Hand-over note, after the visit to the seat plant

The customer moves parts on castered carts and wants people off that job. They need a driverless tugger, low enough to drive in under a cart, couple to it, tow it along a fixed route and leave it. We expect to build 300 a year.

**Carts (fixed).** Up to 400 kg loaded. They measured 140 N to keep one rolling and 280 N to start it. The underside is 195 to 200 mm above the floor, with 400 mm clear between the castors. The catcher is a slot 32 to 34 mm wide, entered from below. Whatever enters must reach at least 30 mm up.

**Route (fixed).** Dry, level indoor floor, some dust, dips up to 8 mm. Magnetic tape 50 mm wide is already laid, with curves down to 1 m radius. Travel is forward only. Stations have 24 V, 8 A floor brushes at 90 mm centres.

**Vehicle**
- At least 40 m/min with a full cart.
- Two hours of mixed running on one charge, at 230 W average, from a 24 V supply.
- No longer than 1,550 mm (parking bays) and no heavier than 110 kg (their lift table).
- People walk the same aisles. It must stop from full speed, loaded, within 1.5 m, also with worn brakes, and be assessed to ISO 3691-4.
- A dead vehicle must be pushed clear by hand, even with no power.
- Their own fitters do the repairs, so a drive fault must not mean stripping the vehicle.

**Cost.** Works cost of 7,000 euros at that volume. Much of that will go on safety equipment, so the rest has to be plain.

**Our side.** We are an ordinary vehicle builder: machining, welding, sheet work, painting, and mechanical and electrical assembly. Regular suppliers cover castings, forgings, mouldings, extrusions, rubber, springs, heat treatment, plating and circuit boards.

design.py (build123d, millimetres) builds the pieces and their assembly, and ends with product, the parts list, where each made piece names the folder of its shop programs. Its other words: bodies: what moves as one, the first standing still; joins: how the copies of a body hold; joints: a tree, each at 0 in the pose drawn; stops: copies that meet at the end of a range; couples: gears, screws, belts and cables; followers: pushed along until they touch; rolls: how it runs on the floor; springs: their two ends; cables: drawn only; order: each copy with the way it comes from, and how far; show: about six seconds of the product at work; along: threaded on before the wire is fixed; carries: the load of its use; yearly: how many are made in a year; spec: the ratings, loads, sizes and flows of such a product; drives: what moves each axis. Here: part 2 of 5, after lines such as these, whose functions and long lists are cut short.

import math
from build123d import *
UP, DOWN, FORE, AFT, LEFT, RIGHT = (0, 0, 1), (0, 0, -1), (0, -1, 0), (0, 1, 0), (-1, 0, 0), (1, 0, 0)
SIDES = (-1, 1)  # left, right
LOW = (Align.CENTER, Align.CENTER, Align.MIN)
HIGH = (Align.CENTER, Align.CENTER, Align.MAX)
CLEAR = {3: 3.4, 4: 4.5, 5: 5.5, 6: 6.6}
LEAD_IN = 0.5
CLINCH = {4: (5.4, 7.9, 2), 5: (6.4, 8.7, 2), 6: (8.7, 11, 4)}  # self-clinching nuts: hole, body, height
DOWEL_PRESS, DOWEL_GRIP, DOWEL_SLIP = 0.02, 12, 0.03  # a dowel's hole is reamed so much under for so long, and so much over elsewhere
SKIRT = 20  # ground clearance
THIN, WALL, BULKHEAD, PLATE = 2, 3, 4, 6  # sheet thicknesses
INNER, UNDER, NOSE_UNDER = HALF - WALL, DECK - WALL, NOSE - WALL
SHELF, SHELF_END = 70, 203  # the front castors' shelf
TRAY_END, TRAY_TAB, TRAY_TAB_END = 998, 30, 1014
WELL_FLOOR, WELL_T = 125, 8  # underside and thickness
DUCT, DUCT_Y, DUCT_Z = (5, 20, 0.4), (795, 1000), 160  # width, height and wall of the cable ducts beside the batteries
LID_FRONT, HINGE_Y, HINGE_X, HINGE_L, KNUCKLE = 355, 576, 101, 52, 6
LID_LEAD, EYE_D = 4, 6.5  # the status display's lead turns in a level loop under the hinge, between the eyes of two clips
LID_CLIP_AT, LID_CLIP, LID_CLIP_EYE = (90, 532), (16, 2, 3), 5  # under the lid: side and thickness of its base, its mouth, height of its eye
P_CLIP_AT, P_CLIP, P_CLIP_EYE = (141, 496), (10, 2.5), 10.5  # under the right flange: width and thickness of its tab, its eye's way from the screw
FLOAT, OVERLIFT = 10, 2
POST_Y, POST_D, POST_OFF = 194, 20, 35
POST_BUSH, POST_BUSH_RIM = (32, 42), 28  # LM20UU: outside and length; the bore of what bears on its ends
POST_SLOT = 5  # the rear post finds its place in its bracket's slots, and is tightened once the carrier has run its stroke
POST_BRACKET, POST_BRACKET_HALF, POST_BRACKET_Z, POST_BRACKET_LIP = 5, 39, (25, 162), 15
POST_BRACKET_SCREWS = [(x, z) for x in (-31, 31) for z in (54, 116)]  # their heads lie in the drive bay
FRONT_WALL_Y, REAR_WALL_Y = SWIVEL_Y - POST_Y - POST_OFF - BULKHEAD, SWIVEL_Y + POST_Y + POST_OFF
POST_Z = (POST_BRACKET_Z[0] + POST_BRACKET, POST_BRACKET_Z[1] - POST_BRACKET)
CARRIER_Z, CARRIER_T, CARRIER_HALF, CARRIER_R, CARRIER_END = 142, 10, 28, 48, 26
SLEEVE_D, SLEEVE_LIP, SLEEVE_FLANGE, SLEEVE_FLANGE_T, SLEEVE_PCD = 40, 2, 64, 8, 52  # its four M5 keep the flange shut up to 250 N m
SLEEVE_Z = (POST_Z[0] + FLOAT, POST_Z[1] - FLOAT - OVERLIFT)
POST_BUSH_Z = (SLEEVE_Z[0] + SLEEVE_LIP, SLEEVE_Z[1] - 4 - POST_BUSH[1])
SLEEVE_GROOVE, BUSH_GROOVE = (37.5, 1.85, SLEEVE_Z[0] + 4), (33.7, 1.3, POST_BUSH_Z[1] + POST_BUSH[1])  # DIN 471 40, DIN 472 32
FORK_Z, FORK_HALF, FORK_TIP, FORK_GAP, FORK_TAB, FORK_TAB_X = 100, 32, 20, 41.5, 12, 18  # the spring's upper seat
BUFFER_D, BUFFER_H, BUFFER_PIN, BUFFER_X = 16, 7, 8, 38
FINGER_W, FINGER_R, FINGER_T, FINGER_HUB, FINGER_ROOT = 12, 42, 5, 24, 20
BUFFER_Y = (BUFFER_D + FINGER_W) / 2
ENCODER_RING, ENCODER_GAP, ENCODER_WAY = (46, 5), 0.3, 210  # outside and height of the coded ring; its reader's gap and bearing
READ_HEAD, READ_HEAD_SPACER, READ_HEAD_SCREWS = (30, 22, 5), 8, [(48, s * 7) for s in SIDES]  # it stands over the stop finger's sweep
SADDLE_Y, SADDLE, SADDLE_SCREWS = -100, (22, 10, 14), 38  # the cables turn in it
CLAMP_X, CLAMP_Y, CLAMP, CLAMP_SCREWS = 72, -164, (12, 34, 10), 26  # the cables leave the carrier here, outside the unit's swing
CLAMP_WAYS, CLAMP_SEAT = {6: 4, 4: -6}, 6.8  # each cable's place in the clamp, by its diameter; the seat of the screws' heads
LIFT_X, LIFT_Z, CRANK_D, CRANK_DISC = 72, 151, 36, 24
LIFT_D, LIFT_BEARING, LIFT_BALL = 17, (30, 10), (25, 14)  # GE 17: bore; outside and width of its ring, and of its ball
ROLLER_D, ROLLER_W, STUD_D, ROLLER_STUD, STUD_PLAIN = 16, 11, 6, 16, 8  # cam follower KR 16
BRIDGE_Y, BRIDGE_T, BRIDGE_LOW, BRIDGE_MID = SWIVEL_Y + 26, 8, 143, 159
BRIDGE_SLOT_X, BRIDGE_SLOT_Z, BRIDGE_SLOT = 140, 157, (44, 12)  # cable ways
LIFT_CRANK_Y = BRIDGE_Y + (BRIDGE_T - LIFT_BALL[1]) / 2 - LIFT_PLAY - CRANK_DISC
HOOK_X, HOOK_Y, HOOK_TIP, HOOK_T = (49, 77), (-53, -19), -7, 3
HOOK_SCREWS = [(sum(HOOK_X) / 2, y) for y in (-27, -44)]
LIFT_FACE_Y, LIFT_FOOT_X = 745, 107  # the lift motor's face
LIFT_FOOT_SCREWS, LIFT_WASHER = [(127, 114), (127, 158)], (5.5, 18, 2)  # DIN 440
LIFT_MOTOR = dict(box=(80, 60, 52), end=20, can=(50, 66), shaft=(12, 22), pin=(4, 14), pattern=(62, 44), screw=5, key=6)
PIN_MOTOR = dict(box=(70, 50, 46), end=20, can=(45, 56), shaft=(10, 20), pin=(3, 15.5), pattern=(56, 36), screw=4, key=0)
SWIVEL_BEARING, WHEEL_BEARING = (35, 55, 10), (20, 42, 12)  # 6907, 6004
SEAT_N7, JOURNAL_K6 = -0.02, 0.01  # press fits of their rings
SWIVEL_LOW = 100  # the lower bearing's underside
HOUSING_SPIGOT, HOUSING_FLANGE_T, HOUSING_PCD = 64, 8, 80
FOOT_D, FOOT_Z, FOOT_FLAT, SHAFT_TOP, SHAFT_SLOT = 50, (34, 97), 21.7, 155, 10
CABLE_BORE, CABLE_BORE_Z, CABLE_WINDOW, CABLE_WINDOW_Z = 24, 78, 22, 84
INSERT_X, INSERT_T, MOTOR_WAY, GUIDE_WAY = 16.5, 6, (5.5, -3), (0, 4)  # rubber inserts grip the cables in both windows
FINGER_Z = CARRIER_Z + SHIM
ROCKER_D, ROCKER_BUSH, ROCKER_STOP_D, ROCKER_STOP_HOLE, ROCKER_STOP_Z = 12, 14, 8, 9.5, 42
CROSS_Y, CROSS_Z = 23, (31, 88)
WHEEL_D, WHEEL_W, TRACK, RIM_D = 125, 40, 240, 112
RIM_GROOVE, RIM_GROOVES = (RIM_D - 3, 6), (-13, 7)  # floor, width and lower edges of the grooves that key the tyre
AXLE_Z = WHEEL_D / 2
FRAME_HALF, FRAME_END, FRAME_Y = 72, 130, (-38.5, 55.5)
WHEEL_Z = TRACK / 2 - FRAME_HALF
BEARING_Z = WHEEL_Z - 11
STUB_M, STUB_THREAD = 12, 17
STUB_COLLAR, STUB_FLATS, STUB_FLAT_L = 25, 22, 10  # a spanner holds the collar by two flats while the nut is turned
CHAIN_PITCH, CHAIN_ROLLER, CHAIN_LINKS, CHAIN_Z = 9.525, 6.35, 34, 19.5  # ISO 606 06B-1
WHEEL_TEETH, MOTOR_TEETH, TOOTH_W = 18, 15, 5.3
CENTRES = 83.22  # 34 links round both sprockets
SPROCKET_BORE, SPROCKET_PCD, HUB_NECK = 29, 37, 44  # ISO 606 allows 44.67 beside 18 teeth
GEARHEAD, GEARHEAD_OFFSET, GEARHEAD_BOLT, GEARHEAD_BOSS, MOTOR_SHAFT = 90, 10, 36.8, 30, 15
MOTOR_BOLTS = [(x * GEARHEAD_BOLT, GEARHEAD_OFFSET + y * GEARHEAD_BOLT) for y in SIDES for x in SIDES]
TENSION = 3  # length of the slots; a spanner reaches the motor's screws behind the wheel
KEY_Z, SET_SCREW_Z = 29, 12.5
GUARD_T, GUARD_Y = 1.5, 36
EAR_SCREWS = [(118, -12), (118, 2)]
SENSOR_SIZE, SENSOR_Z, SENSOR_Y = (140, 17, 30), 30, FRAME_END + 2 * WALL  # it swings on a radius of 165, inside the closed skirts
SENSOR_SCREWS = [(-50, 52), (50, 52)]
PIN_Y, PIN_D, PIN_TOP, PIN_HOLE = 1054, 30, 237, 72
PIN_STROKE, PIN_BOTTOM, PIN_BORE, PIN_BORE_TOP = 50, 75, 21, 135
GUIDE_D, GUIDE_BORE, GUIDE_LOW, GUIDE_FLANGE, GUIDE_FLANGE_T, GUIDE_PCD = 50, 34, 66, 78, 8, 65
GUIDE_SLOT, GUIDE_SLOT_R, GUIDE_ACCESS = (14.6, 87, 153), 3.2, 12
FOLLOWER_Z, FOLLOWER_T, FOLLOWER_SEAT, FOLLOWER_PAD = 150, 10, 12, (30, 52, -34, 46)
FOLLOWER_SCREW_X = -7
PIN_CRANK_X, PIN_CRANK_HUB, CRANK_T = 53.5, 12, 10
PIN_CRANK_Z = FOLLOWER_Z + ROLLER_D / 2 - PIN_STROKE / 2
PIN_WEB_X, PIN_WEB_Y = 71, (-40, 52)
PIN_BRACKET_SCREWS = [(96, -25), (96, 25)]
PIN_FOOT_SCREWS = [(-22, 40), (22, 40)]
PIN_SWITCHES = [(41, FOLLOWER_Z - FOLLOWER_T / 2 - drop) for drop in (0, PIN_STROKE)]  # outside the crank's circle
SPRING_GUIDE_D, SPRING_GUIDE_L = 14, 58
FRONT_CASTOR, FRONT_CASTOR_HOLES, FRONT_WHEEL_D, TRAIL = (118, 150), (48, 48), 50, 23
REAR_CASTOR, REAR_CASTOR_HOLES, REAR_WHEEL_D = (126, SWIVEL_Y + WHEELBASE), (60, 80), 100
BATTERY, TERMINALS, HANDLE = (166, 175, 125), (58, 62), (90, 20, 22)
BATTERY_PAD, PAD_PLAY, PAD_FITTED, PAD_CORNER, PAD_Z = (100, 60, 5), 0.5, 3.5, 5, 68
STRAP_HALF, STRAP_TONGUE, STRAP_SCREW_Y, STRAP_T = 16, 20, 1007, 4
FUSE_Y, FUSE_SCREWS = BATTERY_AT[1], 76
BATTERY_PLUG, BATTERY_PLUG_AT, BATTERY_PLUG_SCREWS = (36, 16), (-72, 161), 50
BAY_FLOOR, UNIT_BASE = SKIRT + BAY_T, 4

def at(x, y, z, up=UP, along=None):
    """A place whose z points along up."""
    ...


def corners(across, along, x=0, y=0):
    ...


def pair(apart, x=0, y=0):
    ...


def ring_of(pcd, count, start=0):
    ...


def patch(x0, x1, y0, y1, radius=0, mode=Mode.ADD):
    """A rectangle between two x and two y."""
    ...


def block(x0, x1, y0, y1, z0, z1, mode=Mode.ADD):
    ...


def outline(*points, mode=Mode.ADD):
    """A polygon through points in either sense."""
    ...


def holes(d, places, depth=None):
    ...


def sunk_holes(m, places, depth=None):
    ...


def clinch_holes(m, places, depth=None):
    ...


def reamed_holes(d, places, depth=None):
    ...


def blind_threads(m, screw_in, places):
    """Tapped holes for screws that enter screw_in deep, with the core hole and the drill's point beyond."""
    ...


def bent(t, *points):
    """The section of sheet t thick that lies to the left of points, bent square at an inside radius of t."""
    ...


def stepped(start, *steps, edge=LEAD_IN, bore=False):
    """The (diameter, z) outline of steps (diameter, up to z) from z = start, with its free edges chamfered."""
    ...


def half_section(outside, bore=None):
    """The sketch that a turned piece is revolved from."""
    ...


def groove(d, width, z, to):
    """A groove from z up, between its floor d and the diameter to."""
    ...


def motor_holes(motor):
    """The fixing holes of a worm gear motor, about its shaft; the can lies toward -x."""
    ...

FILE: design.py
# Suspension and lift: about the swivel's or the post's axis, z as on the vehicle


SLEEVE_SCREWS = [(x, y + s * POST_Y) for s in SIDES for x, y in ring_of(SLEEVE_PCD, 4, 45)]
CLAMP_HOLES = [(s * CLAMP_X, CLAMP_Y + way * CLAMP_SCREWS / 2) for s in SIDES for way in SIDES]


def make_carrier():
    """Top face on z = 0."""
    wing = CLAMP_X + CLAMP[0] / 2
    with BuildPart() as carrier:
        with BuildSketch():
            patch(-CARRIER_HALF, CARRIER_HALF, -POST_Y - CARRIER_END, POST_Y + CARRIER_END, 4)
            Circle(CARRIER_R)
            patch(0, HOOK_X[1] + 3, HOOK_Y[0] - 4, HOOK_Y[1], 4)  # wing for the lift hook
            patch(-52, 0, -38, -10, 4)  # wing for the encoder's read head
            patch(-wing, wing, CLAMP_Y - CLAMP[1] / 2 - 1, CLAMP_Y + CLAMP[1] / 2 + 1, 4)  # wings for the cable clamps
        extrude(amount=-CARRIER_T)
        holes(HOUSING_SPIGOT, [(0, 0)])
        reamed_holes(SLEEVE_D, [at(0, s * POST_Y, -CARRIER_T, DOWN) for s in SIDES])
        holes(5, SLEEVE_SCREWS)
        sunk_holes(5, ring_of(HOUSING_PCD, 4, 45))
        holes(6, HOOK_SCREWS)
        reamed_holes(BUFFER_PIN - DOWEL_PRESS, [(s * BUFFER_X, BUFFER_Y) for s in SIDES])
        holes(3, pair(SADDLE_SCREWS, y=SADDLE_Y) + CLAMP_HOLES + [Vector(p).rotate(Axis.Z, ENCODER_WAY) for p in READ_HEAD_SCREWS])
    return carrier.part


def make_post_bracket(rear=False):
    """The post on x = y = 0, the web toward -y. It leaves the brake 0.3 open, and the post's screws draw it shut."""
    low, high = POST_BRACKET_Z
    with BuildPart() as bracket:
        with BuildSketch(Plane.YZ):
            add(bent(POST_BRACKET, (POST_BRACKET_LIP, high), (-POST_OFF, high), (-POST_OFF, low), (POST_BRACKET_LIP, low)))
        extrude(amount=POST_BRACKET_HALF, both=True)
        with BuildSketch(Plane.XZ.offset(POST_OFF)):
            with Locations(*pair(2 * FORK_TAB_X, y=FORK_Z + POST_BRACKET / 2 + 0.15)):
                Rectangle(FORK_TAB + 0.3, POST_BRACKET + 0.3)  # for the fork's tabs
        extrude(amount=-POST_BRACKET, mode=Mode.SUBTRACT)
        holes(CLEAR[6 if rear else 5], [at(x, -POST_OFF, z, FORE) for x, z in POST_BRACKET_SCREWS], POST_BRACKET)
        if rear:
            with BuildSketch():
                SlotCenterToCenter(POST_SLOT, CLEAR[6], rotation=90)
            extrude(amount=high, mode=Mode.SUBTRACT)
        else:
            sunk_holes(6, [at(0, 0, high), at(0, 0, low, DOWN)], POST_BRACKET)
    return bracket.part


def make_rear_post_bracket():
    return make_post_bracket(rear=True)


def make_spring_fork():
    """Lying on z = 0. It is tabbed into the post bracket's web, and the sleeve runs through it."""
    web = POST_BRACKET - POST_OFF
    with BuildPart() as fork:
        with BuildSketch() as flat:
            patch(-FORK_HALF, FORK_HALF, web, FORK_TIP)
            with Locations((0, FORK_TIP / 2)):
                SlotCenterToCenter(FORK_TIP + POST_SLOT, FORK_GAP, rotation=90, mode=Mode.SUBTRACT)
            fillet(flat.vertices().group_by(Axis.Y)[-1], 3)
            for s in SIDES:
                patch(s * FORK_TAB_X - FORK_TAB / 2, s * FORK_TAB_X + FORK_TAB / 2, 1 - POST_OFF, web)
        extrude(amount=POST_BRACKET)
    return fork.part


POST, POST_SCREW_IN, POST_WASHER = stepped(POST_Z[0], (POST_D, POST_Z[1]), edge=1), 16 - POST_BRACKET, (6.4, 12, 1.6)  # ISO 7089


def make_post():
    with BuildPart() as post:
        revolve(half_section(POST), Axis.Z)
        blind_threads(6, POST_SCREW_IN, [at(0, 0, POST_Z[1]), at(0, 0, POST_Z[0], DOWN)])
    return post.part


SLEEVE_FLANGE_Z = CARRIER_Z - CARRIER_T
SLEEVE = (stepped(SLEEVE_Z[0], (SLEEVE_D - 0.05, SLEEVE_FLANGE_Z - SLEEVE_FLANGE_T), (SLEEVE_FLANGE, SLEEVE_FLANGE_Z), (SLEEVE_D - 0.05, SLEEVE_Z[1])),
          stepped(SLEEVE_Z[0], (POST_BUSH_RIM, POST_BUSH_Z[0]), (POST_BUSH[0], SLEEVE_Z[1]), bore=True))


def make_sleeve():
    """Its spigot centres it in the carrier; the flange's flat lies toward the bracket's web."""
    with BuildPart() as sleeve:
        revolve(half_section(*SLEEVE), Axis.Z)
        groove(*SLEEVE_GROOVE, SLEEVE_D + 2)
        groove(*BUSH_GROOVE, POST_BUSH[0] - 2)
        block(-SLEEVE_FLANGE, SLEEVE_FLANGE, -SLEEVE_FLANGE, -CARRIER_END, *SLEEVE_Z, Mode.SUBTRACT)
        holes(CLEAR[5], [(x, y, SLEEVE_FLANGE_Z) for x, y in ring_of(SLEEVE_PCD, 4, 45)])
    return sleeve.part


SPACER_L = POST_BUSH_Z[1] - POST_BUSH_Z[0] - POST_BUSH[1]
BUSH_SPACER = stepped(0, (POST_BUSH[0] - 0.2, SPACER_L), edge=0.3), [(POST_BUSH_RIM, 0), (POST_BUSH_RIM, SPACER_L)]


def make_bush_spacer():
    with BuildPart() as spacer:
        revolve(half_section(*BUSH_SPACER), Axis.Z)
    return spacer.part


HOOK_UNDER = LIFT_Z + ROLLER_D / 2 - CARRIER_Z


def make_lift_hook():
    """Standing on z = 0."""
    with BuildPart() as hook:
        block(*HOOK_X, *HOOK_Y, 0, HOOK_UNDER)
        block(*HOOK_X, HOOK_Y[0], HOOK_TIP, HOOK_UNDER, HOOK_UNDER + HOOK_T)
        fillet(hook.edges().filter_by(Axis.X).sort_by_distance((sum(HOOK_X) / 2, HOOK_Y[1], HOOK_UNDER))[0], 1)
        sunk_holes(6, [(x, y, HOOK_UNDER + HOOK_T) for x, y in HOOK_SCREWS])
    return hook.part


# The lift crank: z rearward from its front face, the throw along x
LIFT_CRANK_L = LIFT_FACE_Y - WALL - 2 - LIFT_CRANK_Y
LIFT_CRANK = stepped(0, (CRANK_D, CRANK_DISC), (LIFT_D - 0.03, LIFT_CRANK_L))
LIFT_SOCKET, LIFT_PIN_L, LIFT_PIN_Z = 19, 16, LIFT_FACE_Y - LIFT_MOTOR["pin"][1] - LIFT_CRANK_Y


def make_lift_crank():
    with BuildPart() as crank:
        revolve(half_section(LIFT_CRANK), Axis.Z)
        with Locations((0, 0, LIFT_CRANK_L)):
            CounterSinkHole(LIFT_MOTOR["shaft"][0] / 2, LIFT_MOTOR["shaft"][0] / 2 + LEAD_IN, LIFT_SOCKET, counter_sink_angle=90)
        holes(LIFT_MOTOR["pin"][0], [at(0, 0, LIFT_PIN_Z, AFT)])
        blind_threads(STUD_D, ROLLER_STUD, [at(FLOAT, 0, 0, DOWN)])
        reamed_holes(STUD_D, [at(FLOAT, 0, 0, DOWN)], STUD_PLAIN)  # for the stud's plain shank
    return crank.part


def make_lift_bracket():
    """x and z as on the vehicle, the motor's face on y = 0. Wide holes in the bulkhead let the motor line up with the bridge's bearing."""
    (length, width, _), foot, high = LIFT_MOTOR["box"], REAR_WALL_Y - LIFT_FACE_Y, LIFT_Z + LIFT_MOTOR["end"]
    with BuildPart() as bracket:
        with BuildSketch(Plane.XY.offset(high - length)):
            add(bent(WALL, (LIFT_X - width / 2, -WALL), (LIFT_FOOT_X + WALL, -WALL), (LIFT_FOOT_X + WALL, foot - WALL), (LIFT_FOOT_X + 31, foot - WALL)))
        extrude(amount=length)
        holes(21, [at(LIFT_X, 0, LIFT_Z, FORE)], WALL)
        holes(CLEAR[5], [at(LIFT_X + across, 0, LIFT_Z + up, FORE) for up, across in motor_holes(LIFT_MOTOR)], WALL)
        clinch_holes(5, [at(x, foot - WALL, z, FORE) for x, z in LIFT_FOOT_SCREWS], WALL)
    return bracket.part


# Swivel and rocker
HOUSING_FLANGE_Z = CARRIER_Z - CARRIER_T
SWIVEL_HOUSING = (stepped(SWIVEL_LOW - 1, (66, HOUSING_FLANGE_Z - HOUSING_FLANGE_T), (94, HOUSING_FLANGE_Z), (HOUSING_SPIGOT - 0.1, CARRIER_Z)),
                  stepped(SWIVEL_LOW - 1, (SWIVEL_BEARING[1] + SEAT_N7, CARRIER_Z), bore=True))
HOUSING_GROOVES = [(58, 2.15, SWIVEL_LOW + SWIVEL_BEARING[2]), (58, 2.15, CARRIER_Z - SWIVEL_BEARING[2] - 2.15)]  # DIN 472 55


def make_swivel_housing():
    with BuildPart() as housing:
        revolve(half_section(*SWIVEL_HOUSING), Axis.Z)
        for sizes in HOUSING_GROOVES:
            groove(*sizes, SWIVEL_BEARING[1] - 2)
        holes(5, [(x, y, HOUSING_FLANGE_Z) for x, y in ring_of(HOUSING_PCD, 4, 45)])
    return housing.part


SWIVEL_SHAFT = stepped(FOOT_Z[0], (FOOT_D, FOOT_Z[1]), (41, SWIVEL_LOW), (SWIVEL_BEARING[0] + JOURNAL_K6, SHAFT_TOP))
SWIVEL_GROOVE = (33, 1.6, FINGER_Z + FINGER_T)  # DIN 471 35


def make_swivel_shaft():
    with BuildPart() as shaft:
        revolve(half_section(SWIVEL_SHAFT), Axis.Z)
        groove(*SWIVEL_GROOVE, FOOT_D)
        with Locations((0, 0, SHAFT_TOP)):
            CounterSinkHole(CABLE_BORE / 2, CABLE_BORE / 2 + 1.5, SHAFT_TOP - CABLE_BORE_Z, counter_sink_angle=90)
        for s in SIDES:
            block(-FOOT_D, FOOT_D, s * FOOT_FLAT, s * FOOT_D, *FOOT_Z, Mode.SUBTRACT)
        block(-SHAFT_SLOT / 2, SHAFT_SLOT / 2, -FOOT_D, FOOT_D, FINGER_Z - 0.5, SHAFT_TOP, Mode.SUBTRACT)  # takes the stop finger's dogs
        holes(CABLE_WINDOW, [at(0, 0, CABLE_WINDOW_Z, RIGHT)])
        for d, z in ((ROCKER_D, AXLE_Z), (ROCKER_STOP_D, ROCKER_STOP_Z)):
            holes(d - DOWEL_PRESS, [at(0, FOOT_FLAT, z, AFT)])
            reamed_holes(d + DOWEL_SLIP, [at(0, FOOT_FLAT, z, AFT)], 2 * FOOT_FLAT - DOWEL_GRIP)
    return shaft.part


def make_stop_finger():
    """It bears the 42 N m of both wheels stalled against each other."""
    with BuildPart() as finger:
        with BuildSketch() as flat:
            Circle(FINGER_HUB)
            patch(-FINGER_W / 2, FINGER_W / 2, -FINGER_R, 0, 1.5)
            fillet([v for v in flat.vertices() if abs(abs(v.X) - FINGER_W / 2) < 0.01 and v.Y > -FINGER_HUB - 1], FINGER_ROOT)
            Circle(SWIVEL_BEARING[0] / 2 + 0.15, mode=Mode.SUBTRACT)
            for s in SIDES:
                patch(0.15 - SHAFT_SLOT / 2, SHAFT_SLOT / 2 - 0.15, s * (CABLE_BORE / 2 + 0.5), s * (FINGER_HUB - 2))
        extrude(amount=FINGER_T)
    return finger.part


def make_cross_plate():
    """x across, y the height, inner face on z = 0."""
    with BuildPart() as plate:
        with BuildSketch():
            patch(-FRAME_HALF, FRAME_HALF, *CROSS_Z)
        extrude(amount=-PLATE)
        reamed_holes(ROCKER_BUSH, [(0, AXLE_Z)])
        holes(ROCKER_STOP_HOLE, [(0, ROCKER_STOP_Z)])
    return plate.part


# Drive sides


def make_side_plate():
    with BuildPart() as plate:
        with BuildSketch():
            patch(-FRAME_END, FRAME_END, *FRAME_Y, 5)
            with Locations((CENTRES, 0)):
                SlotCenterToCenter(TENSION, GEARHEAD_BOSS + 1, mode=Mode.SUBTRACT)
                with Locations(*MOTOR_BOLTS):
                    SlotCenterToCenter(TENSION, CLEAR[6], mode=Mode.SUBTRACT)
                patch(-MOTOR_SHAFT / 2 - 1, MOTOR_SHAFT / 2 + 1, FRAME_Y[0], 0, mode=Mode.SUBTRACT)  # the motor's shaft comes in from below
            patch(-106, -46, -22, 42, 12, Mode.SUBTRACT)  # air to the other motor
        extrude(amount=PLATE)
        reamed_holes(STUB_M, [(0, 0, PLATE)])
        holes(4, [(s * x, y) for s in SIDES for x, y in EAR_SCREWS])
    return plate.part


BEARING_END = BEARING_Z + 2 * WHEEL_BEARING[2]
STUB_AXLE = stepped(-STUB_THREAD, (STUB_M - 0.02, PLATE), (STUB_COLLAR, BEARING_Z), (WHEEL_BEARING[0], BEARING_END + 4), edge=1)
STUB_GROOVE = (19, 1.3, BEARING_END)  # DIN 471 20


def make_stub_axle():
    with BuildPart() as axle:
        revolve(half_section(STUB_AXLE), Axis.Z)
        groove(*STUB_GROOVE, STUB_COLLAR)
        for s in SIDES:
            block(-STUB_COLLAR, STUB_COLLAR, s * STUB_FLATS / 2, s * STUB_COLLAR, PLATE, PLATE + STUB_FLAT_L, Mode.SUBTRACT)
    return axle.part


SPROCKET_SCREWS = ring_of(SPROCKET_PCD, 6, 180 / WHEEL_TEETH)  # each under a tooth
HUB_FACE, HUB_SCREW_IN = CHAIN_Z + TOOTH_W / 2, 12 - TOOTH_W
WHEEL_HUB = (stepped(HUB_FACE - 4, (SPROCKET_BORE - 0.04, HUB_FACE), (HUB_NECK, WHEEL_Z - WHEEL_W / 2), (RIM_D, WHEEL_Z + WHEEL_W / 2), edge=0.4),
             stepped(HUB_FACE - 4, (26, BEARING_Z - 1), (36, BEARING_Z), (WHEEL_BEARING[1] + SEAT_N7, WHEEL_Z + WHEEL_W / 2), edge=0.4, bore=True))
HUB_GROOVE = (44.5, 1.85, BEARING_END)  # DIN 472 42


def make_wheel_hub():
    """Its rim is grooved, knurled, phosphated and primed with bonding agent before the tyre is moulded on."""
    with BuildPart() as hub:
        revolve(half_section(*WHEEL_HUB), Axis.Z)
        groove(*HUB_GROOVE, WHEEL_BEARING[1] - 2)
        for z in RIM_GROOVES:
            groove(*RIM_GROOVE, WHEEL_Z + z, WHEEL_D)
        blind_threads(4, HUB_SCREW_IN, [at(x, y, HUB_FACE, DOWN) for x, y in SPROCKET_SCREWS])
    return hub.part


def make_tyre():
    """About its middle; the crown gives the mould its draft."""
    half, crown = WHEEL_W / 2 - 0.5, 0.5
    with BuildPart() as tyre:
        with BuildSketch(Plane.XZ) as section:
            outline((RIM_D / 2, -half), (WHEEL_D / 2 - crown, -half), (WHEEL_D / 2, 0), (WHEEL_D / 2 - crown, half), (RIM_D / 2, half))
            fillet(section.vertices().group_by(Axis.X)[1], 3)
            for z in RIM_GROOVES:
                patch(RIM_GROOVE[0] / 2, RIM_D / 2, z, z + RIM_GROOVE[1])
        revolve(axis=Axis.Z)
    return tyre.part


def pitch_radius(teeth):
    return CHAIN_PITCH / 2 / math.sin(math.pi / teeth)


def sprocket_blank(teeth):
    """The (diameter, z) outline of the toothed rim, narrowed toward the tips."""
    tip, half = 2 * pitch_radius(teeth) + 4, TOOTH_W / 2
    return [(tip - CHAIN_PITCH, -half), (tip, 1.2 - half), (tip, half - 1.2), (tip - CHAIN_PITCH, half)]


def tooth_gap(teeth):
    """ISO 606 roller seat and flanks about +x: the seat's floor, its end, a point on the flank, the flank's end."""
    seat, flank, pitch = 0.505 * CHAIN_ROLLER, 0.12 * CHAIN_ROLLER * (teeth + 2), pitch_radius(teeth)
    way = Vector(-1, 0).rotate(Axis.Z, 45 / teeth - 70)
    end, centre = Vector(pitch, 0) + way * seat, Vector(pitch, 0) + way * (seat + flank)
    return [Vector(pitch - seat, 0), end, *(centre - way.rotate(Axis.Z, math.degrees(run / flank)) * flank for run in (2, 4))]


def tooth_gaps(teeth):
    floor, end, flank, tip = tooth_gap(teeth)
    with BuildSketch() as gap:
        with BuildLine():
            ThreePointArc(end, floor, (end.X, -end.Y))
            for s in SIDES:
                ThreePointArc(*[(p.X, s * p.Y) for p in (end, flank, tip)])
            Polyline(tip, (tip.X + 2, tip.Y), (tip.X + 2, -tip.Y), (tip.X, -tip.Y))
        make_face()
    with BuildSketch() as gaps:
        with PolarLocations(0, teeth):
            add(gap.sketch)
    return gaps.sketch


SPROCKET_SEAT = [(SPROCKET_BORE, -TOOTH_W / 2), (SPROCKET_BORE, TOOTH_W / 2 - LEAD_IN), (SPROCKET_BORE + 2 * LEAD_IN, TOOTH_W / 2)]


def make_wheel_sprocket():
    with BuildPart() as sprocket:
        revolve(half_section(sprocket_blank(WHEEL_TEETH), SPROCKET_SEAT), Axis.Z)
        extrude(tooth_gaps(WHEEL_TEETH), amount=TOOTH_W, both=True, mode=Mode.SUBTRACT)
        holes(CLEAR[4], SPROCKET_SCREWS)
    return sprocket.part


def make_chain_guard():
    """Its leg on z = 0, under the motor's upper screws."""
    with BuildPart() as guard:
        with BuildSketch(Plane.YZ.offset(-GUARD_Y)):
            add(bent(GUARD_T, (GUARD_Y, 20.5), (GUARD_Y, 0), (FRAME_Y[1] - 1.5, 0)))
        extrude(amount=GUARD_Y + FRAME_END - 2)
        holes(CLEAR[6], [(CENTRES + x, y) for x, y in MOTOR_BOLTS[2:]], GUARD_T)
    return guard.part


def make_sensor_bracket():
    """About the swivel axis, z as on the vehicle."""
    half, ear = FRAME_HALF + PLATE + WALL, EAR_SCREWS[0][0] - 7
    with BuildPart() as bracket:
        with BuildSketch(Plane.XY.offset(43)):
            add(bent(WALL, (-half, -ear), (-half, -SENSOR_Y), (half, -SENSOR_Y), (half, -ear)))
        extrude(amount=29)
        holes(CLEAR[4], [at(0, -x, AXLE_Z + y, RIGHT) for x, y in EAR_SCREWS])
        holes(3, [at(x, -SENSOR_Y, z, FORE) for x, z in SENSOR_SCREWS], WALL)
    return bracket.part


# Tow pin unit: about the pin's axis, z as on the vehicle, the pin up
FOLLOWER_MID = FOLLOWER_Z - FOLLOWER_T / 2
PIN_GROUND = PIN_D - 0.07  # f7 once it is chromed, for the catcher's slot
TOW_PIN = [(PIN_GROUND - 2, PIN_BOTTOM), (PIN_GROUND, PIN_BOTTOM + 1), (PIN_GROUND, PIN_TOP - 4), (PIN_GROUND - 8, PIN_TOP)]
PIN_NOTCH = (FOLLOWER_Z - FOLLOWER_T - 0.2, FOLLOWER_Z + 0.2)
PIN_COUNTERBORE, PIN_CENTRE = 11, 6


def make_tow_pin():
    with BuildPart() as pin:
        revolve(half_section(TOW_PIN), Axis.Z)
        with Locations(at(0, 0, PIN_BOTTOM, DOWN)):
            CounterSinkHole(PIN_BORE / 2, PIN_BORE / 2 + 1, PIN_BORE_TOP - PIN_BOTTOM, counter_sink_angle=90)
        with Locations((0, 0, PIN_TOP)):
            Cone(0, PIN_CENTRE / 2, PIN_CENTRE / 2 / math.tan(math.radians(30)), align=HIGH, mode=Mode.SUBTRACT)  # the centre that it is ground on
        block(FOLLOWER_SEAT, PIN_D, -PIN_D, PIN_D, *PIN_NOTCH, Mode.SUBTRACT)
        with Locations(at(-PIN_D / 2, 0, FOLLOWER_MID, LEFT)):
            CounterBoreHole(CLEAR[6] / 2, PIN_COUNTERBORE / 2, PIN_D / 2 + FOLLOWER_SCREW_X)
    return pin.part


GUIDE_FLANGE_Z = UNDER - PLATE
PIN_HOUSING = (stepped(GUIDE_LOW, (GUIDE_D, GUIDE_FLANGE_Z - GUIDE_FLANGE_T), (GUIDE_FLANGE, GUIDE_FLANGE_Z), (GUIDE_D, UNDER)),
               stepped(GUIDE_LOW, (GUIDE_BORE, UNDER), bore=True))


def make_pin_housing():
    width, low, high = GUIDE_SLOT
    with BuildPart() as housing:
        revolve(half_section(*PIN_HOUSING), Axis.Z)
        with BuildSketch(Plane.YZ):
            patch(-width / 2, width / 2, low, high, GUIDE_SLOT_R)
        extrude(amount=GUIDE_D, mode=Mode.SUBTRACT)
        holes(GUIDE_ACCESS, [at(-GUIDE_D / 2, 0, FOLLOWER_MID, LEFT)], GUIDE_D / 2)
        holes(5, [(x, y, GUIDE_FLANGE_Z) for x, y in ring_of(GUIDE_PCD, 4, 45)])
    return housing.part


FOLLOWER_SCREW_IN = 30 + FOLLOWER_SCREW_X - FOLLOWER_SEAT


def make_pin_follower():
    """Its running face on z = 0."""
    with BuildPart() as follower:
        with BuildSketch():
            patch(*FOLLOWER_PAD, 3)
            patch(FOLLOWER_SEAT, FOLLOWER_PAD[0], -7, 7)
        extrude(amount=-FOLLOWER_T)
        blind_threads(6, FOLLOWER_SCREW_IN, [at(FOLLOWER_SEAT, 0, -FOLLOWER_T / 2, LEFT)])
    return follower.part


def make_pin_crank():
    """The roller's face on z = 0, the throw along x."""
    with BuildPart() as crank:
        with BuildSketch():
            Circle(PIN_CRANK_HUB)
            with Locations((PIN_STROKE / 4, 0)):
                SlotCenterToCenter(PIN_STROKE / 2, ROLLER_D)
        extrude(amount=-CRANK_T)
        reamed_holes(PIN_MOTOR["shaft"][0], [at(0, 0, -CRANK_T, DOWN)])
        reamed_holes(STUD_D, [(PIN_STROKE / 2, 0)])
        holes(PIN_MOTOR["pin"][0], [at(0, 0, -CRANK_T / 2, AFT)])
    return crank.part


def make_pin_bracket():
    with BuildPart() as bracket:
        with BuildSketch(Plane.XZ.offset(-PIN_WEB_Y[1])):
            add(bent(WALL, (PIN_WEB_X + 36, GUIDE_FLANGE_Z), (PIN_WEB_X, GUIDE_FLANGE_Z), (PIN_WEB_X, 30)))
        extrude(amount=PIN_WEB_Y[1] - PIN_WEB_Y[0])
        holes(16, [at(PIN_WEB_X, 0, PIN_CRANK_Z, LEFT)], WALL)
        sunk_holes(4, [at(PIN_WEB_X, across, PIN_CRANK_Z + up, LEFT) for up, across in motor_holes(PIN_MOTOR)], WALL)
        holes(8.5, [at(PIN_WEB_X, y, z, LEFT) for y, z in PIN_SWITCHES], WALL)
        clinch_holes(5, [at(PIN_WEB_X, y, z, LEFT) for y, z in PIN_FOOT_SCREWS] + [at(x, y, GUIDE_FLANGE_Z) for x, y in PIN_BRACKET_SCREWS], WALL)
    return bracket.part


def make_spring_foot():
    with BuildPart() as foot:
        with BuildSketch(Plane.XZ):
            add(bent(WALL, (-18, SKIRT), (PIN_WEB_X, SKIRT), (PIN_WEB_X, 50)))
        extrude(amount=32, both=True)
        sunk_holes(4, [at(0, 0, SKIRT, DOWN)], WALL)
        holes(CLEAR[5], [at(PIN_WEB_X, y, z, LEFT) for y, z in PIN_FOOT_SCREWS], WALL)
    return foot.part


SPRING_GUIDE, SPRING_GUIDE_SCREW_IN = stepped(0, (SPRING_GUIDE_D, SPRING_GUIDE_L), edge=1.5), 12 - WALL


def make_spring_guide():
    with BuildPart() as guide:
        revolve(half_section(SPRING_GUIDE), Axis.Z)
        blind_threads(4, SPRING_GUIDE_SCREW_IN, [at(0, 0, 0, DOWN)])
    return guide.part


def make_wiper():
    with BuildPart() as wiper:
        Cylinder(PIN_HOLE / 2 - 0.5, THIN, align=LOW)
        Hole(PIN_D / 2 - 0.3)  # its lip grips the pin
    return wiper.part

def make_battery_strap():
    """x and y as on the vehicle, lying on z = 0."""
    with BuildPart() as strap:
        with BuildSketch():
            patch(-STRAP_HALF, STRAP_HALF, REAR_WALL_Y + BULKHEAD + 1, TRAY_TAB_END, 2)
            patch(-STRAP_TONGUE / 2, STRAP_TONGUE / 2, REAR_WALL_Y + 1, FUSE_Y, 1)
        extrude(amount=STRAP_T)
        holes(CLEAR[5], [(0, STRAP_SCREW_Y)])
        holes(4, [(0, FUSE_Y + s * FUSE_SCREWS / 2) for s in SIDES])
    return strap.part


def make_battery_pad():
    with BuildPart() as pad:
        with BuildSketch():
            RectangleRounded(*BATTERY_PAD[:2], PAD_CORNER)
        extrude(amount=BATTERY_PAD[2])
    return pad.part


# Standard parts
HEX_KEY = {3: 2, 4: 2.5, 5: 3, 6: 4, 8: 5}


def make_screw(standard, m, length):
    """ISO 4762 cap, ISO 7380 button, ISO 10642 countersunk or ISO 4026 set screw."""
    tip, key = 0.12 * m, HEX_KEY[m]
    shank = [(m - 2 * tip, -length), (m, tip - length)]
    with BuildPart() as screw:
        if standard == "ISO4762":
            d, top, key = {3: 5.5, 4: 7, 5: 8.5, 6: 10, 8: 13}[m], m, {3: 2.5, 4: 3, 5: 4, 6: 5, 8: 6}[m]
            revolve(half_section(shank + [(m, 0), (d, 0), (d, 0.9 * m), (0.9 * d, m)]), Axis.Z)
        elif standard == "ISO7380":
            d, top = {3: 5.7, 4: 7.6, 5: 9.5, 6: 10.5, 8: 14}[m], 0.55 * m
            revolve(half_section(shank + [(m, 0), (d, 0), (d, top)]), Axis.Z)
            fillet(screw.edges().group_by(Axis.Z)[-1], 0.36 * m)
        elif standard == "ISO10642":
            top = 0
            revolve(half_section(shank + [(m, -0.62 * m), (2.24 * m, 0)]), Axis.Z)
        else:
            top, key = 0, m / 2
            revolve(half_section(shank + [(m, 0)]), Axis.Z)
        with BuildSketch(Plane.XY.offset(top)):
            RegularPolygon(key / 2, 6, major_radius=False)
        extrude(amount=-0.45 * m, mode=Mode.SUBTRACT)
    return screw.part


def make_hexagon_screw(m, length, flats, height):
    with BuildPart() as screw:
        revolve(half_section([(0.8 * m, -length), (m, 0.1 * m - length), (m, 0)]), Axis.Z)
        with BuildSketch():
            RegularPolygon(flats / 2, 6, major_radius=False)
        extrude(amount=height)
    return screw.part


def make_nut(m, flats, height, collar=0):
    with BuildPart() as nut:
        with BuildSketch():
            RegularPolygon(flats / 2, 6, major_radius=False)
        extrude(amount=height)
        if collar:
            Cylinder(0.46 * flats, height + collar, align=LOW)  # holds the nylon insert
        Hole(m / 2)
    return nut.part


def make_clinch_nut(m):
    shank, body, height = CLINCH[m]
    with BuildPart() as nut:
        Cylinder(body / 2, height, align=LOW)
        Cylinder(shank / 2, 0.9, align=HIGH)
        Hole(m / 2)
    return nut.part


def make_ring(bore, outside, height, edge=0):
    """Washer, shim, wrapped bush, standoff or ring nut."""
    with BuildPart() as ring:
        Cylinder(outside / 2, height, align=LOW)
        if edge:
            chamfer(ring.edges().filter_by(GeomType.CIRCLE), edge)
        Hole(bore / 2)
    return ring.part


def make_flanged_bush(shaft, outside, length, flange):
    wall = (outside - shaft) / 2
    with BuildPart() as bush:
        revolve(half_section([(outside - 0.6, wall - length), (outside, wall - length + 0.6), (outside, 0), (flange, 0), (flange, wall)], [(shaft + 0.05, wall - length), (shaft + 0.05, wall)]), Axis.Z)
    return bush.part


def make_ball_bush():
    (d, length), span, ring = POST_BUSH, 30.5, 1.6
    with BuildPart() as bush:
        revolve(half_section(stepped(0, (d, length), edge=0.6), stepped(0, (27, 1), (POST_D + 0.04, length - 1), (27, length), edge=0.2, bore=True)), Axis.Z)
        for z in ((length - span) / 2, (length + span) / 2 - ring):
            groove(d - 1.5, ring, z, d + 2)
    return bush.part


def make_bearing_ball():
    """The inner ring of the spherical plain bearing, about its middle."""
    d, width = LIFT_BALL
    with BuildPart() as ball:
        Sphere(d / 2)
        Cylinder(d, width, mode=Mode.INTERSECT)
        Hole(LIFT_D / 2)
    return ball.part


def make_bearing_race():
    d, width = LIFT_BEARING
    with BuildPart() as race:
        revolve(half_section(stepped(-width / 2, (d, width / 2), edge=0.3)), Axis.Z)
        Sphere(LIFT_BALL[0] / 2 + 0.02, mode=Mode.SUBTRACT)
    return race.part


def make_dowel(d, length):
    with BuildPart() as dowel:
        revolve(half_section(stepped(0, (d, length), edge=0.1 * d)), Axis.Z)
    return dowel.part


def make_spring_pin(d, length):
    """ISO 8752, fitted: one end on z = 0, its slot toward -y."""
    wall, taper, slot = 0.2 * d, {3: 0.6, 4: 0.75}[d], 0.12 * d
    with BuildPart() as pin:
        with Locations((0, 0, -length / 2)):
            Cylinder(d / 2, length)
            chamfer(pin.edges().filter_by(GeomType.CIRCLE), taper, 0.5 * wall)
            Cylinder(d / 2 - wall, length, mode=Mode.SUBTRACT)
        with Locations((0, -d / 2, -length / 2)):
            Box(slot, d, length, mode=Mode.SUBTRACT)
    return pin.part


def make_inner_ring(bore, outside, width):
    land = bore + 0.32 * (outside - bore)
    with BuildPart() as ring:
        revolve(half_section([(land, 0), (land, width)], stepped(0, (bore, width), bore=True)), Axis.Z)
    return ring.part


def make_outer_ring(bore, outside, width):
    """With its seals, set back between the rings."""
    inner, land = bore + 0.32 * (outside - bore) + 0.1, outside - 0.32 * (outside - bore)
    with BuildPart() as ring:
        revolve(half_section(stepped(0, (outside, width)), [(land, 0), (land, 0.3), (inner, 0.3), (inner, width - 0.3), (land, width - 0.3), (land, width)]), Axis.Z)
    return ring.part


def make_shaft_circlip(floor, t, lug, back, eye):
    """DIN 471, sprung onto its groove's floor; eye is the plier holes' diameter."""
    r, gap = floor / 2, 3.6 if eye == 2 else 5
    across = gap / 2 + eye
    with BuildPart() as clip:
        with BuildSketch() as flat:
            with Locations((0, 0.2 * back)):
                Circle(r + 0.8 * back)
            for s in SIDES:
                patch(s * gap / 2, s * (across + eye), -0.6 * r, -floor - lug)
            Circle(r + lug, mode=Mode.INTERSECT)
            Circle(r, mode=Mode.SUBTRACT)
            patch(-gap / 2, gap / 2, -floor, 0, mode=Mode.SUBTRACT)
            fillet(flat.vertices(), 0.15 * back)
        extrude(amount=t)
        holes(eye, [(s * across, -math.sqrt((r + lug - eye) ** 2 - across**2)) for s in SIDES])
    return clip.part


def make_bore_circlip(floor, t, lug, back, gap):
    """DIN 472, sprung out against its groove's floor."""
    r, eye = floor / 2, 2.5
    reach = r - lug + eye
    turn = math.asin((gap / 2 + eye) / reach)
    with BuildPart() as clip:
        with BuildSketch() as flat:
            Circle(r + back)
            with Locations((0, -0.2 * back)):
                Circle(r - 0.8 * back, mode=Mode.SUBTRACT)
            with Locations(Rot(0, 0, math.degrees(turn))):
                patch(-eye - gap / 2, eye, -r - lug, lug - r)
            mirror(about=Plane.YZ)
            Circle(r, mode=Mode.INTERSECT)
            patch(-gap / 2, gap / 2, -floor, 0, mode=Mode.SUBTRACT)
            fillet(flat.vertices(), 0.2 * back)
        extrude(amount=t)
        holes(eye, [(s * reach * math.sin(turn), -reach * math.cos(turn)) for s in SIDES])
    return clip.part


def make_grommet(hole, bore, panel):
    """Its flange on z = 0, its tapered lip behind the panel; without a bore it is a blind plug."""
    flange = hole + (5 if bore else 3)
    with BuildPart() as grommet:
        revolve(half_section([(hole - 1, -panel - 2.5), (hole + 2, -panel), (hole, -panel), (hole, 0), (flange, 0), (flange, 2)]), Axis.Z)
        fillet(grommet.edges().group_by(Axis.Z)[-1], 1)
        if bore:
            Hole(bore / 2)
    return grommet.part


def make_slot_grommet():
    """Its flange on z = 0, its lip behind the bridge."""
    with BuildPart() as grommet:
        for rim, low, high in ((4, 0, 1.5), (0, -BRIDGE_T, 0), (2, -BRIDGE_T - 1.5, -BRIDGE_T)):
            with BuildSketch(Plane.XY.offset(low)):
                SlotOverall(*(size + rim for size in BRIDGE_SLOT))
                SlotOverall(*(size - 3 for size in BRIDGE_SLOT), mode=Mode.SUBTRACT)
            extrude(amount=high - low)
    return grommet.part


def make_window_insert():
    """Slit, so that the cables are laid in from the side; the window squeezes it shut on them."""
    with BuildPart() as insert:
        revolve(half_section(stepped(0, (CABLE_WINDOW + 1.5, INSERT_T), edge=1)), Axis.Z)
        holes(6, [MOTOR_WAY])
        holes(4, [GUIDE_WAY])
    return insert.part


def make_cable_bush():
    """Its flange on z = 0; it lines the slotted mouth of the swivel shaft."""
    with BuildPart() as bush:
        revolve(half_section([(CABLE_BORE - 1, -14), (CABLE_BORE, -13), (CABLE_BORE, 0), (CABLE_BORE + 5, 0), (CABLE_BORE + 5, 2)]), Axis.Z)
        Hole(CABLE_BORE / 2 - 1.5)
        fillet(bush.edges().group_by(Axis.Z)[-1].sort_by(SortBy.RADIUS)[0], 2)
    return bush.part


def make_cable_saddle():
    (width, length, height), foot = SADDLE, SADDLE_SCREWS / 2 + 5
    with BuildPart() as saddle:
        with BuildSketch(Plane.XZ):
            patch(-foot, foot, 0, THIN)
            patch(-width / 2 - THIN, width / 2 + THIN, -height, height + THIN, 2 * THIN)
            patch(-width / 2, width / 2, -height, height, THIN, Mode.SUBTRACT)
            patch(-foot, foot, -2 * height, 0, mode=Mode.SUBTRACT)
        extrude(amount=length / 2, both=True)
        holes(CLEAR[3], pair(SADDLE_SCREWS))
    return saddle.part


def make_cable_clamp():
    """Two halves, which its screws draw shut on the cables."""
    width, length, height = CLAMP
    with BuildPart() as clamp:
        with BuildSketch():
            RectangleRounded(width, length, 2)
        extrude(amount=height)
        for d, y in CLAMP_WAYS.items():
            holes(d, [at(0, y, height / 2, RIGHT)])
        with Locations(*[(0, s * CLAMP_SCREWS / 2, height) for s in SIDES]):
            CounterBoreHole(CLEAR[3] / 2, 3, height - CLAMP_SEAT)
    return clamp.part


def make_lid_clip():
    """Its adhesive face on z = 0."""
    side, base, mouth = LID_CLIP
    with BuildPart() as clip:
        with BuildSketch(Plane.XZ):
            patch(-side / 2, side / 2, 0, base)
            patch(-EYE_D / 2, EYE_D / 2, base, LID_CLIP_EYE)
            with Locations((0, LID_CLIP_EYE)):
                Circle(EYE_D / 2)
                Circle(LID_LEAD / 2, mode=Mode.SUBTRACT)
            patch(-mouth / 2, mouth / 2, LID_CLIP_EYE, LID_CLIP_EYE + EYE_D, mode=Mode.SUBTRACT)
        extrude(amount=side / 2, both=True)
    return clip.part


def make_p_clip():
    """Its tab on z = 0 about the screw, its eye toward -x."""
    width, tab = P_CLIP
    with BuildPart() as clip:
        with BuildSketch(Plane.XZ):
            patch(-P_CLIP_EYE, width / 2, 0, tab)
            with Locations((-P_CLIP_EYE, EYE_D / 2)):
                Circle(EYE_D / 2)
                Circle(LID_LEAD / 2, mode=Mode.SUBTRACT)
        extrude(amount=width / 2, both=True)
        Hole(CLEAR[3] / 2)
    return clip.part


def make_cable_duct():
    width, height, wall = DUCT
    with BuildPart() as duct:
        with BuildSketch():
            Rectangle(width, height)
            Rectangle(width - 2 * wall, height - 2 * wall, mode=Mode.SUBTRACT)
        extrude(amount=DUCT_Y[1] - DUCT_Y[0])
    return duct.part


def make_key():
    """DIN 6885 A 5 x 5 x 20, on its keyway's floor."""
    with BuildPart() as key:
        with BuildSketch():
            SlotOverall(20, 5)
        extrude(amount=5)
        chamfer(key.edges().filter_by(Axis.Z, reverse=True), 0.3)
    return key.part


def make_motor_sprocket():
    """Teeth about z = 0, keyway and a tooth gap toward +x."""
    with BuildPart() as sprocket:
        revolve(half_section(sprocket_blank(MOTOR_TEETH) + [(34, TOOTH_W / 2), (34, 25 - TOOTH_W / 2)]), Axis.Z)
        extrude(tooth_gaps(MOTOR_TEETH), amount=TOOTH_W / 2, both=True, mode=Mode.SUBTRACT)
        Hole(MOTOR_SHAFT / 2)
        block(0, MOTOR_SHAFT / 2 + 2.3, -2.5, 2.5, -25, 25, Mode.SUBTRACT)
        with Locations(at(0, 0, SET_SCREW_Z, RIGHT), at(0, 0, SET_SCREW_Z, AFT)):
            Cylinder(5 / 2, 18, align=LOW, mode=Mode.SUBTRACT)
    return sprocket.part


CHAIN_TILT = math.degrees(math.asin((pitch_radius(WHEEL_TEETH) - pitch_radius(MOTOR_TEETH)) / CENTRES))
CHAIN_RUN = CENTRES * math.cos(math.radians(CHAIN_TILT)) / CHAIN_PITCH  # in pitches
WHEEL_PHASE, MOTOR_PHASE = 90 - CHAIN_TILT, 90 - CHAIN_TILT - (math.ceil(CHAIN_RUN) - CHAIN_RUN) * 360 / MOTOR_TEETH


def chain_pins():
    """Clockwise from the top of the wheel's sprocket."""
    big, small, wrap = pitch_radius(WHEEL_TEETH), pitch_radius(MOTOR_TEETH), MOTOR_TEETH * (0.5 - CHAIN_TILT / 180)
    for k in range(CHAIN_LINKS):
        if k < CHAIN_RUN:
            yield Vector(k * CHAIN_PITCH, big).rotate(Axis.Z, -CHAIN_TILT)
        elif k < CHAIN_RUN + wrap:
            yield Vector(CENTRES, 0) + Vector(0, small).rotate(Axis.Z, -CHAIN_TILT - (k - CHAIN_RUN) * 360 / MOTOR_TEETH)
        elif k < 2 * CHAIN_RUN + wrap:
            yield Vector((2 * CHAIN_RUN + wrap - k) * CHAIN_PITCH, -big).rotate(Axis.Z, CHAIN_TILT)
        else:
            yield Vector(0, big).rotate(Axis.Z, (CHAIN_LINKS - k) * 360 / WHEEL_TEETH - CHAIN_TILT)


def make_chain():
    pins = list(chain_pins())
    links = [Location((a + b) / 2, math.degrees(math.atan2(b.Y - a.Y, b.X - a.X))) for a, b in zip(pins, pins[1:] + pins[:1])]
    with BuildPart() as chain:
        with Locations(*pins):
            Cylinder(CHAIN_ROLLER / 2, 5.72)
            Cylinder(3.28 / 2, 13.5)
        for plates, z, t in ((links[::2], 2.86, 1.4), (links[1::2], 4.35, 1.05)):
            with BuildSketch(Plane.XY.offset(z), Plane.XY.offset(-z - t)):
                with Locations(*plates):
                    SlotCenterToCenter(CHAIN_PITCH, 8.26)
            extrude(amount=t)
    return chain.part


# Bought units
DRIVE_LEAD = (-37, 41.5, -124)  # where the motor's cable leaves it
KEYWAY = at(MOTOR_SHAFT / 2 - 3, 0, KEY_Z, RIGHT, UP)


def make_drive_motor():
    """Gearhead, brushless motor and brake; the shaft's axis is z, the face on z = 0."""
    with BuildPart() as motor:
        with BuildSketch():
            with Locations((0, GEARHEAD_OFFSET)):
                RectangleRounded(GEARHEAD, GEARHEAD, 5)
        extrude(amount=-54)
        with Locations((0, GEARHEAD_OFFSET, 0)):
            Cylinder(43, 102, align=HIGH)
            Cylinder(38, 138, align=HIGH)  # brake
        fillet(motor.edges().group_by(Axis.Z)[0], 4)
        with BuildSketch(Plane.XY.offset(-45)):
            with Locations((0, GEARHEAD_OFFSET)):
                Rectangle(GEARHEAD, GEARHEAD)
                RectangleRounded(GEARHEAD - 1.5, GEARHEAD - 1.5, 5, mode=Mode.SUBTRACT)
        extrude(amount=-0.8, mode=Mode.SUBTRACT)  # the joint of gearhead and motor
        block(DRIVE_LEAD[0], -10, DRIVE_LEAD[1] - 8, DRIVE_LEAD[1] + 8, DRIVE_LEAD[2] - 9, DRIVE_LEAD[2] + 9)
        Cylinder(GEARHEAD_BOSS / 2, 4, align=LOW)
        Hole(MOTOR_SHAFT / 2 + 0.05, 20)
        holes(6, MOTOR_BOLTS, 14)
    return motor.part


def make_drive_shaft():
    with BuildPart() as shaft:
        revolve(half_section(stepped(-19.9, (MOTOR_SHAFT, 42))), Axis.Z)
        with BuildSketch(KEYWAY):
            SlotOverall(20, 5)
        extrude(amount=5, mode=Mode.SUBTRACT)
    return shaft.part


def make_worm_gearbox(motor):
    """The face on z = 0, the can toward -x."""
    (length, width, height), end, shaft = motor["box"], motor["end"], motor["shaft"][0]
    with BuildPart() as gearbox:
        with BuildSketch():
            patch(end - length, end, -width / 2, width / 2, 3)
        extrude(amount=-height)
        with BuildSketch(Plane.XY.offset(-2)):
            patch(end - length, end, -width / 2, width / 2)
            patch(end - length + 0.4, end - 0.4, 0.4 - width / 2, width / 2 - 0.4, 2.6, Mode.SUBTRACT)
        extrude(amount=-0.4, mode=Mode.SUBTRACT)  # the joint under the cover plate
        Cylinder(shaft / 2 + 2.5, 1, align=LOW)
        Hole(shaft / 2 + 0.05)
        holes(motor["screw"], motor_holes(motor), 1.5 * motor["screw"])
        if motor["key"]:
            with BuildSketch(at(end, 0, -height / 2, RIGHT)):
                RegularPolygon(motor["key"] / 2, 6, major_radius=False)
            extrude(amount=-8, mode=Mode.SUBTRACT)  # in the worm's end
    return gearbox.part


def make_worm_can(motor):
    (length, _, height), (d, can_length) = motor["box"], motor["can"]
    with BuildPart() as can:
        with Locations(at(motor["end"] - length, 0, -height / 2, LEFT)):
            Cylinder(d / 2, can_length, align=LOW)
            fillet(can.faces().sort_by(Axis.X)[0].edges(), 1.5)
            Cylinder(0.2 * d, can_length + 2.4, align=LOW)  # the rear bearing
    return can.part


def make_worm_shaft(motor):
    """Its cross hole lies along x."""
    (d, length), (pin, way) = motor["shaft"], motor["pin"]
    with BuildPart() as shaft:
        revolve(half_section(stepped(-motor["box"][2], (d, length), edge=0.4)), Axis.Z)
        holes(pin, [at(0, 0, way, RIGHT)])
    return shaft.part


def make_roller_stud():
    """Stud cam follower: the plain shank and its threaded end below z = 0, the roller's race above."""
    with BuildPart() as stud:
        revolve(half_section(stepped(-ROLLER_STUD, (STUD_D, 0), (11, 1), (8, ROLLER_W - 1), (11, ROLLER_W), edge=0.2)), Axis.Z)
        with BuildSketch(Plane.XY.offset(ROLLER_W)):
            RegularPolygon(1.5, 6, major_radius=False)
        extrude(amount=-3, mode=Mode.SUBTRACT)
    return stud.part


def make_roller():
    with BuildPart() as roller:
        revolve(half_section(stepped(1.05, (ROLLER_D, ROLLER_W - 1.05), edge=0.3), [(8.05, 1.05), (8.05, ROLLER_W - 1.05)]), Axis.Z)
    return roller.part


def make_castor_plate():
    """Top on z = 0; with the upper race and the king pin."""
    with BuildPart() as plate:
        with BuildSketch():
            RectangleRounded(60, 60, 5)
        extrude(amount=-2)
        revolve(half_section([(7.2, -14), (11.6, -12.2), (8, -12.2), (8, -5.6), (36.8, -5.6), (28.8, -2)]), Axis.Z)
        holes(6.2, corners(*FRONT_CASTOR_HOLES))
        Hole(4.8, 2)
    return plate.part


FRONT_AXLE, REAR_AXLE = at(-TRAIL, 0, FRONT_WHEEL_D / 2 - SHELF, AFT), at(0, 0, REAR_WHEEL_D / 2 - WELL_FLOOR, AFT)


def make_castor_fork():
    """It trails toward -x."""
    with BuildPart() as fork:
        with BuildSketch(Plane.YZ):
            patch(-14.5, 14.5, -2 * SHELF, -10, 5)
            patch(-12.5, 12.5, -2 * SHELF, -12, 3, Mode.SUBTRACT)
        extrude(amount=FRONT_WHEEL_D, both=True)
        with BuildSketch(Plane.XZ):
            with Locations((-TRAIL, FRONT_AXLE.position.Z)):
                Circle(7.8)
            patch(-20, 20, -18, -10)
            make_hull()
        extrude(amount=15, both=True, mode=Mode.INTERSECT)
        with Locations((0, 0, -10)):
            Cone(20, 18.4, 4, align=LOW)  # lower race
            Hole(4.1, 12)
        with Locations(FRONT_AXLE):
            Cylinder(3, 38.6)
        with BuildSketch(Plane(FRONT_AXLE).offset(14.5), Plane(FRONT_AXLE).offset(-18.4)):
            RegularPolygon(4.8, 6, major_radius=False)
        extrude(amount=3.9)
    return fork.part


def make_castor_wheel():
    with BuildPart() as wheel:
        with Locations(FRONT_AXLE):
            Cylinder(FRONT_WHEEL_D / 2, 20)
            fillet(wheel.edges().filter_by(GeomType.CIRCLE), 3.2)
            with Locations((0, 0, 10), (0, 0, -10)):
                Cylinder(19, 1.2, mode=Mode.SUBTRACT)
                Cylinder(16.5, 12, mode=Mode.SUBTRACT)
            Cylinder(7.4, 24.6)
            Hole(3.1)
    return wheel.part


def make_rear_fork():
    """Top on z = 0, rolling along x."""
    with BuildPart() as fork:
        with BuildSketch():
            RectangleRounded(100, 85, 8)
        extrude(amount=-2.5)
        holes(9, corners(*REAR_CASTOR_HOLES[::-1]))
        with BuildSketch(Plane.XZ.offset(20), Plane.XZ.offset(-22.5)):
            patch(-28, 28, -2.5, 0)
            with Locations((0, REAR_AXLE.position.Z)):
                Circle(13)
            make_hull()
        extrude(amount=2.5)
        with BuildSketch(Plane(REAR_AXLE).offset(22.5), Plane(REAR_AXLE).offset(-28.5)):
            RegularPolygon(8, 6, major_radius=False)
        extrude(amount=6)
        with Locations(REAR_AXLE):
            Cylinder(5, 45)
    return fork.part


def make_rear_wheel():
    with BuildPart() as wheel:
        with Locations(REAR_AXLE):
            Cylinder(REAR_WHEEL_D / 2, 32)
            fillet(wheel.edges().filter_by(GeomType.CIRCLE), 7)
            Hole(37)
            Cylinder(37, 12.8)
            Cylinder(11.5, 39.6)
            Hole(5.1)
    return wheel.part


def make_hinge_leaf(fixed):
    """The pin along x; the cranked leaf lies toward +y, under a cover whose top is z = 0."""
    middle = HINGE_L / 4
    with BuildPart() as leaf:
        with BuildSketch(Plane.YZ):
            Circle(KNUCKLE / 2)
            patch(1, 3, -WALL - 2, 0)
            patch(1, 18, -WALL - 2, -WALL)
        extrude(amount=HINGE_L / 2, both=True)
        for x0, x1 in [(-middle - 0.1, middle + 0.1)] if fixed else [(middle, HINGE_L), (-HINGE_L, -middle)]:
            block(x0, x1, -KNUCKLE, 3.5, -2 * WALL, KNUCKLE, Mode.SUBTRACT)
        with Locations(at(0, 0, 0, RIGHT)):
            Cylinder(1.5 if fixed else 1.55, HINGE_L, mode=Mode.ADD if fixed else Mode.SUBTRACT)
    return leaf.part


def make_battery():
    with BuildPart() as battery:
        with BuildSketch():
            RectangleRounded(BATTERY[0], BATTERY[1], 5)
        extrude(amount=BATTERY[2])
        with BuildSketch(Plane.XY.offset(BATTERY[2] - 16)):
            Rectangle(BATTERY[0], BATTERY[1])
            RectangleRounded(BATTERY[0] - 2, BATTERY[1] - 2, 5, mode=Mode.SUBTRACT)
        extrude(amount=1, mode=Mode.SUBTRACT)  # the lid's joint
        with Locations(*[(s * TERMINALS[0], TERMINALS[1], BATTERY[2]) for s in SIDES]):
            Cylinder(6, 16, align=LOW)  # M5 terminal under its boot
        length, width, height = HANDLE
        with BuildSketch(Plane.XZ):
            add(bent(THIN, (length / 2, BATTERY[2]), (length / 2, BATTERY[2] + height), (-length / 2, BATTERY[2] + height), (-length / 2, BATTERY[2])))
        extrude(amount=width / 2, both=True)
    return battery.part


PLUG_NOSE = (BATTERY_PLUG[0] - 3, BATTERY_PLUG[1] - 4, 24)


def make_battery_socket():
    """Its flange and mouth on z = 0."""
    width, height = BATTERY_PLUG
    with BuildPart() as socket:
        Box(BATTERY_PLUG_SCREWS + 12, height, UNIT_BASE, align=LOW)
        Box(width + 2, height, 40, align=LOW)
        Box(PLUG_NOSE[0] + 0.2, PLUG_NOSE[1] + 0.2, PLUG_NOSE[2], align=LOW, mode=Mode.SUBTRACT)
        holes(CLEAR[4], pair(BATTERY_PLUG_SCREWS))
    return socket.part


def make_battery_plug():
    with BuildPart() as plug:
        Box(*BATTERY_PLUG, 40, align=HIGH)
        chamfer(plug.edges().filter_by(Axis.Z), 2)
        Box(*PLUG_NOSE, align=LOW)
    return plug.part


UNIT_PLUG = (27, 28)  # the elbow's way from the bulkhead, and its length


def make_unit_socket():
    """Its nose has a keyway for the plug."""
    with BuildPart() as socket:
        add(make_barrel((18, -7), (26, -BULKHEAD), (20, 14), start=-16))
        block(-1.1, 1.1, 8.5, 11, 5, 14, Mode.SUBTRACT)
    return socket.part


def make_unit_plug():
    """Bayonet ring and elbow, on a socket that seats on z = 0; the cable leaves toward +y."""
    with BuildPart() as plug:
        revolve(half_section(stepped(4, (25, 18), (18, UNIT_PLUG[0] + 9))), Axis.Z)
        with Locations(at(0, 0, UNIT_PLUG[0], AFT)):
            Cylinder(7, UNIT_PLUG[1], align=LOW)
        Cylinder(10.05, 14, align=LOW, mode=Mode.SUBTRACT)
        block(-1, 1, 8.6, 11, 6, 14)  # key
    return plug.part
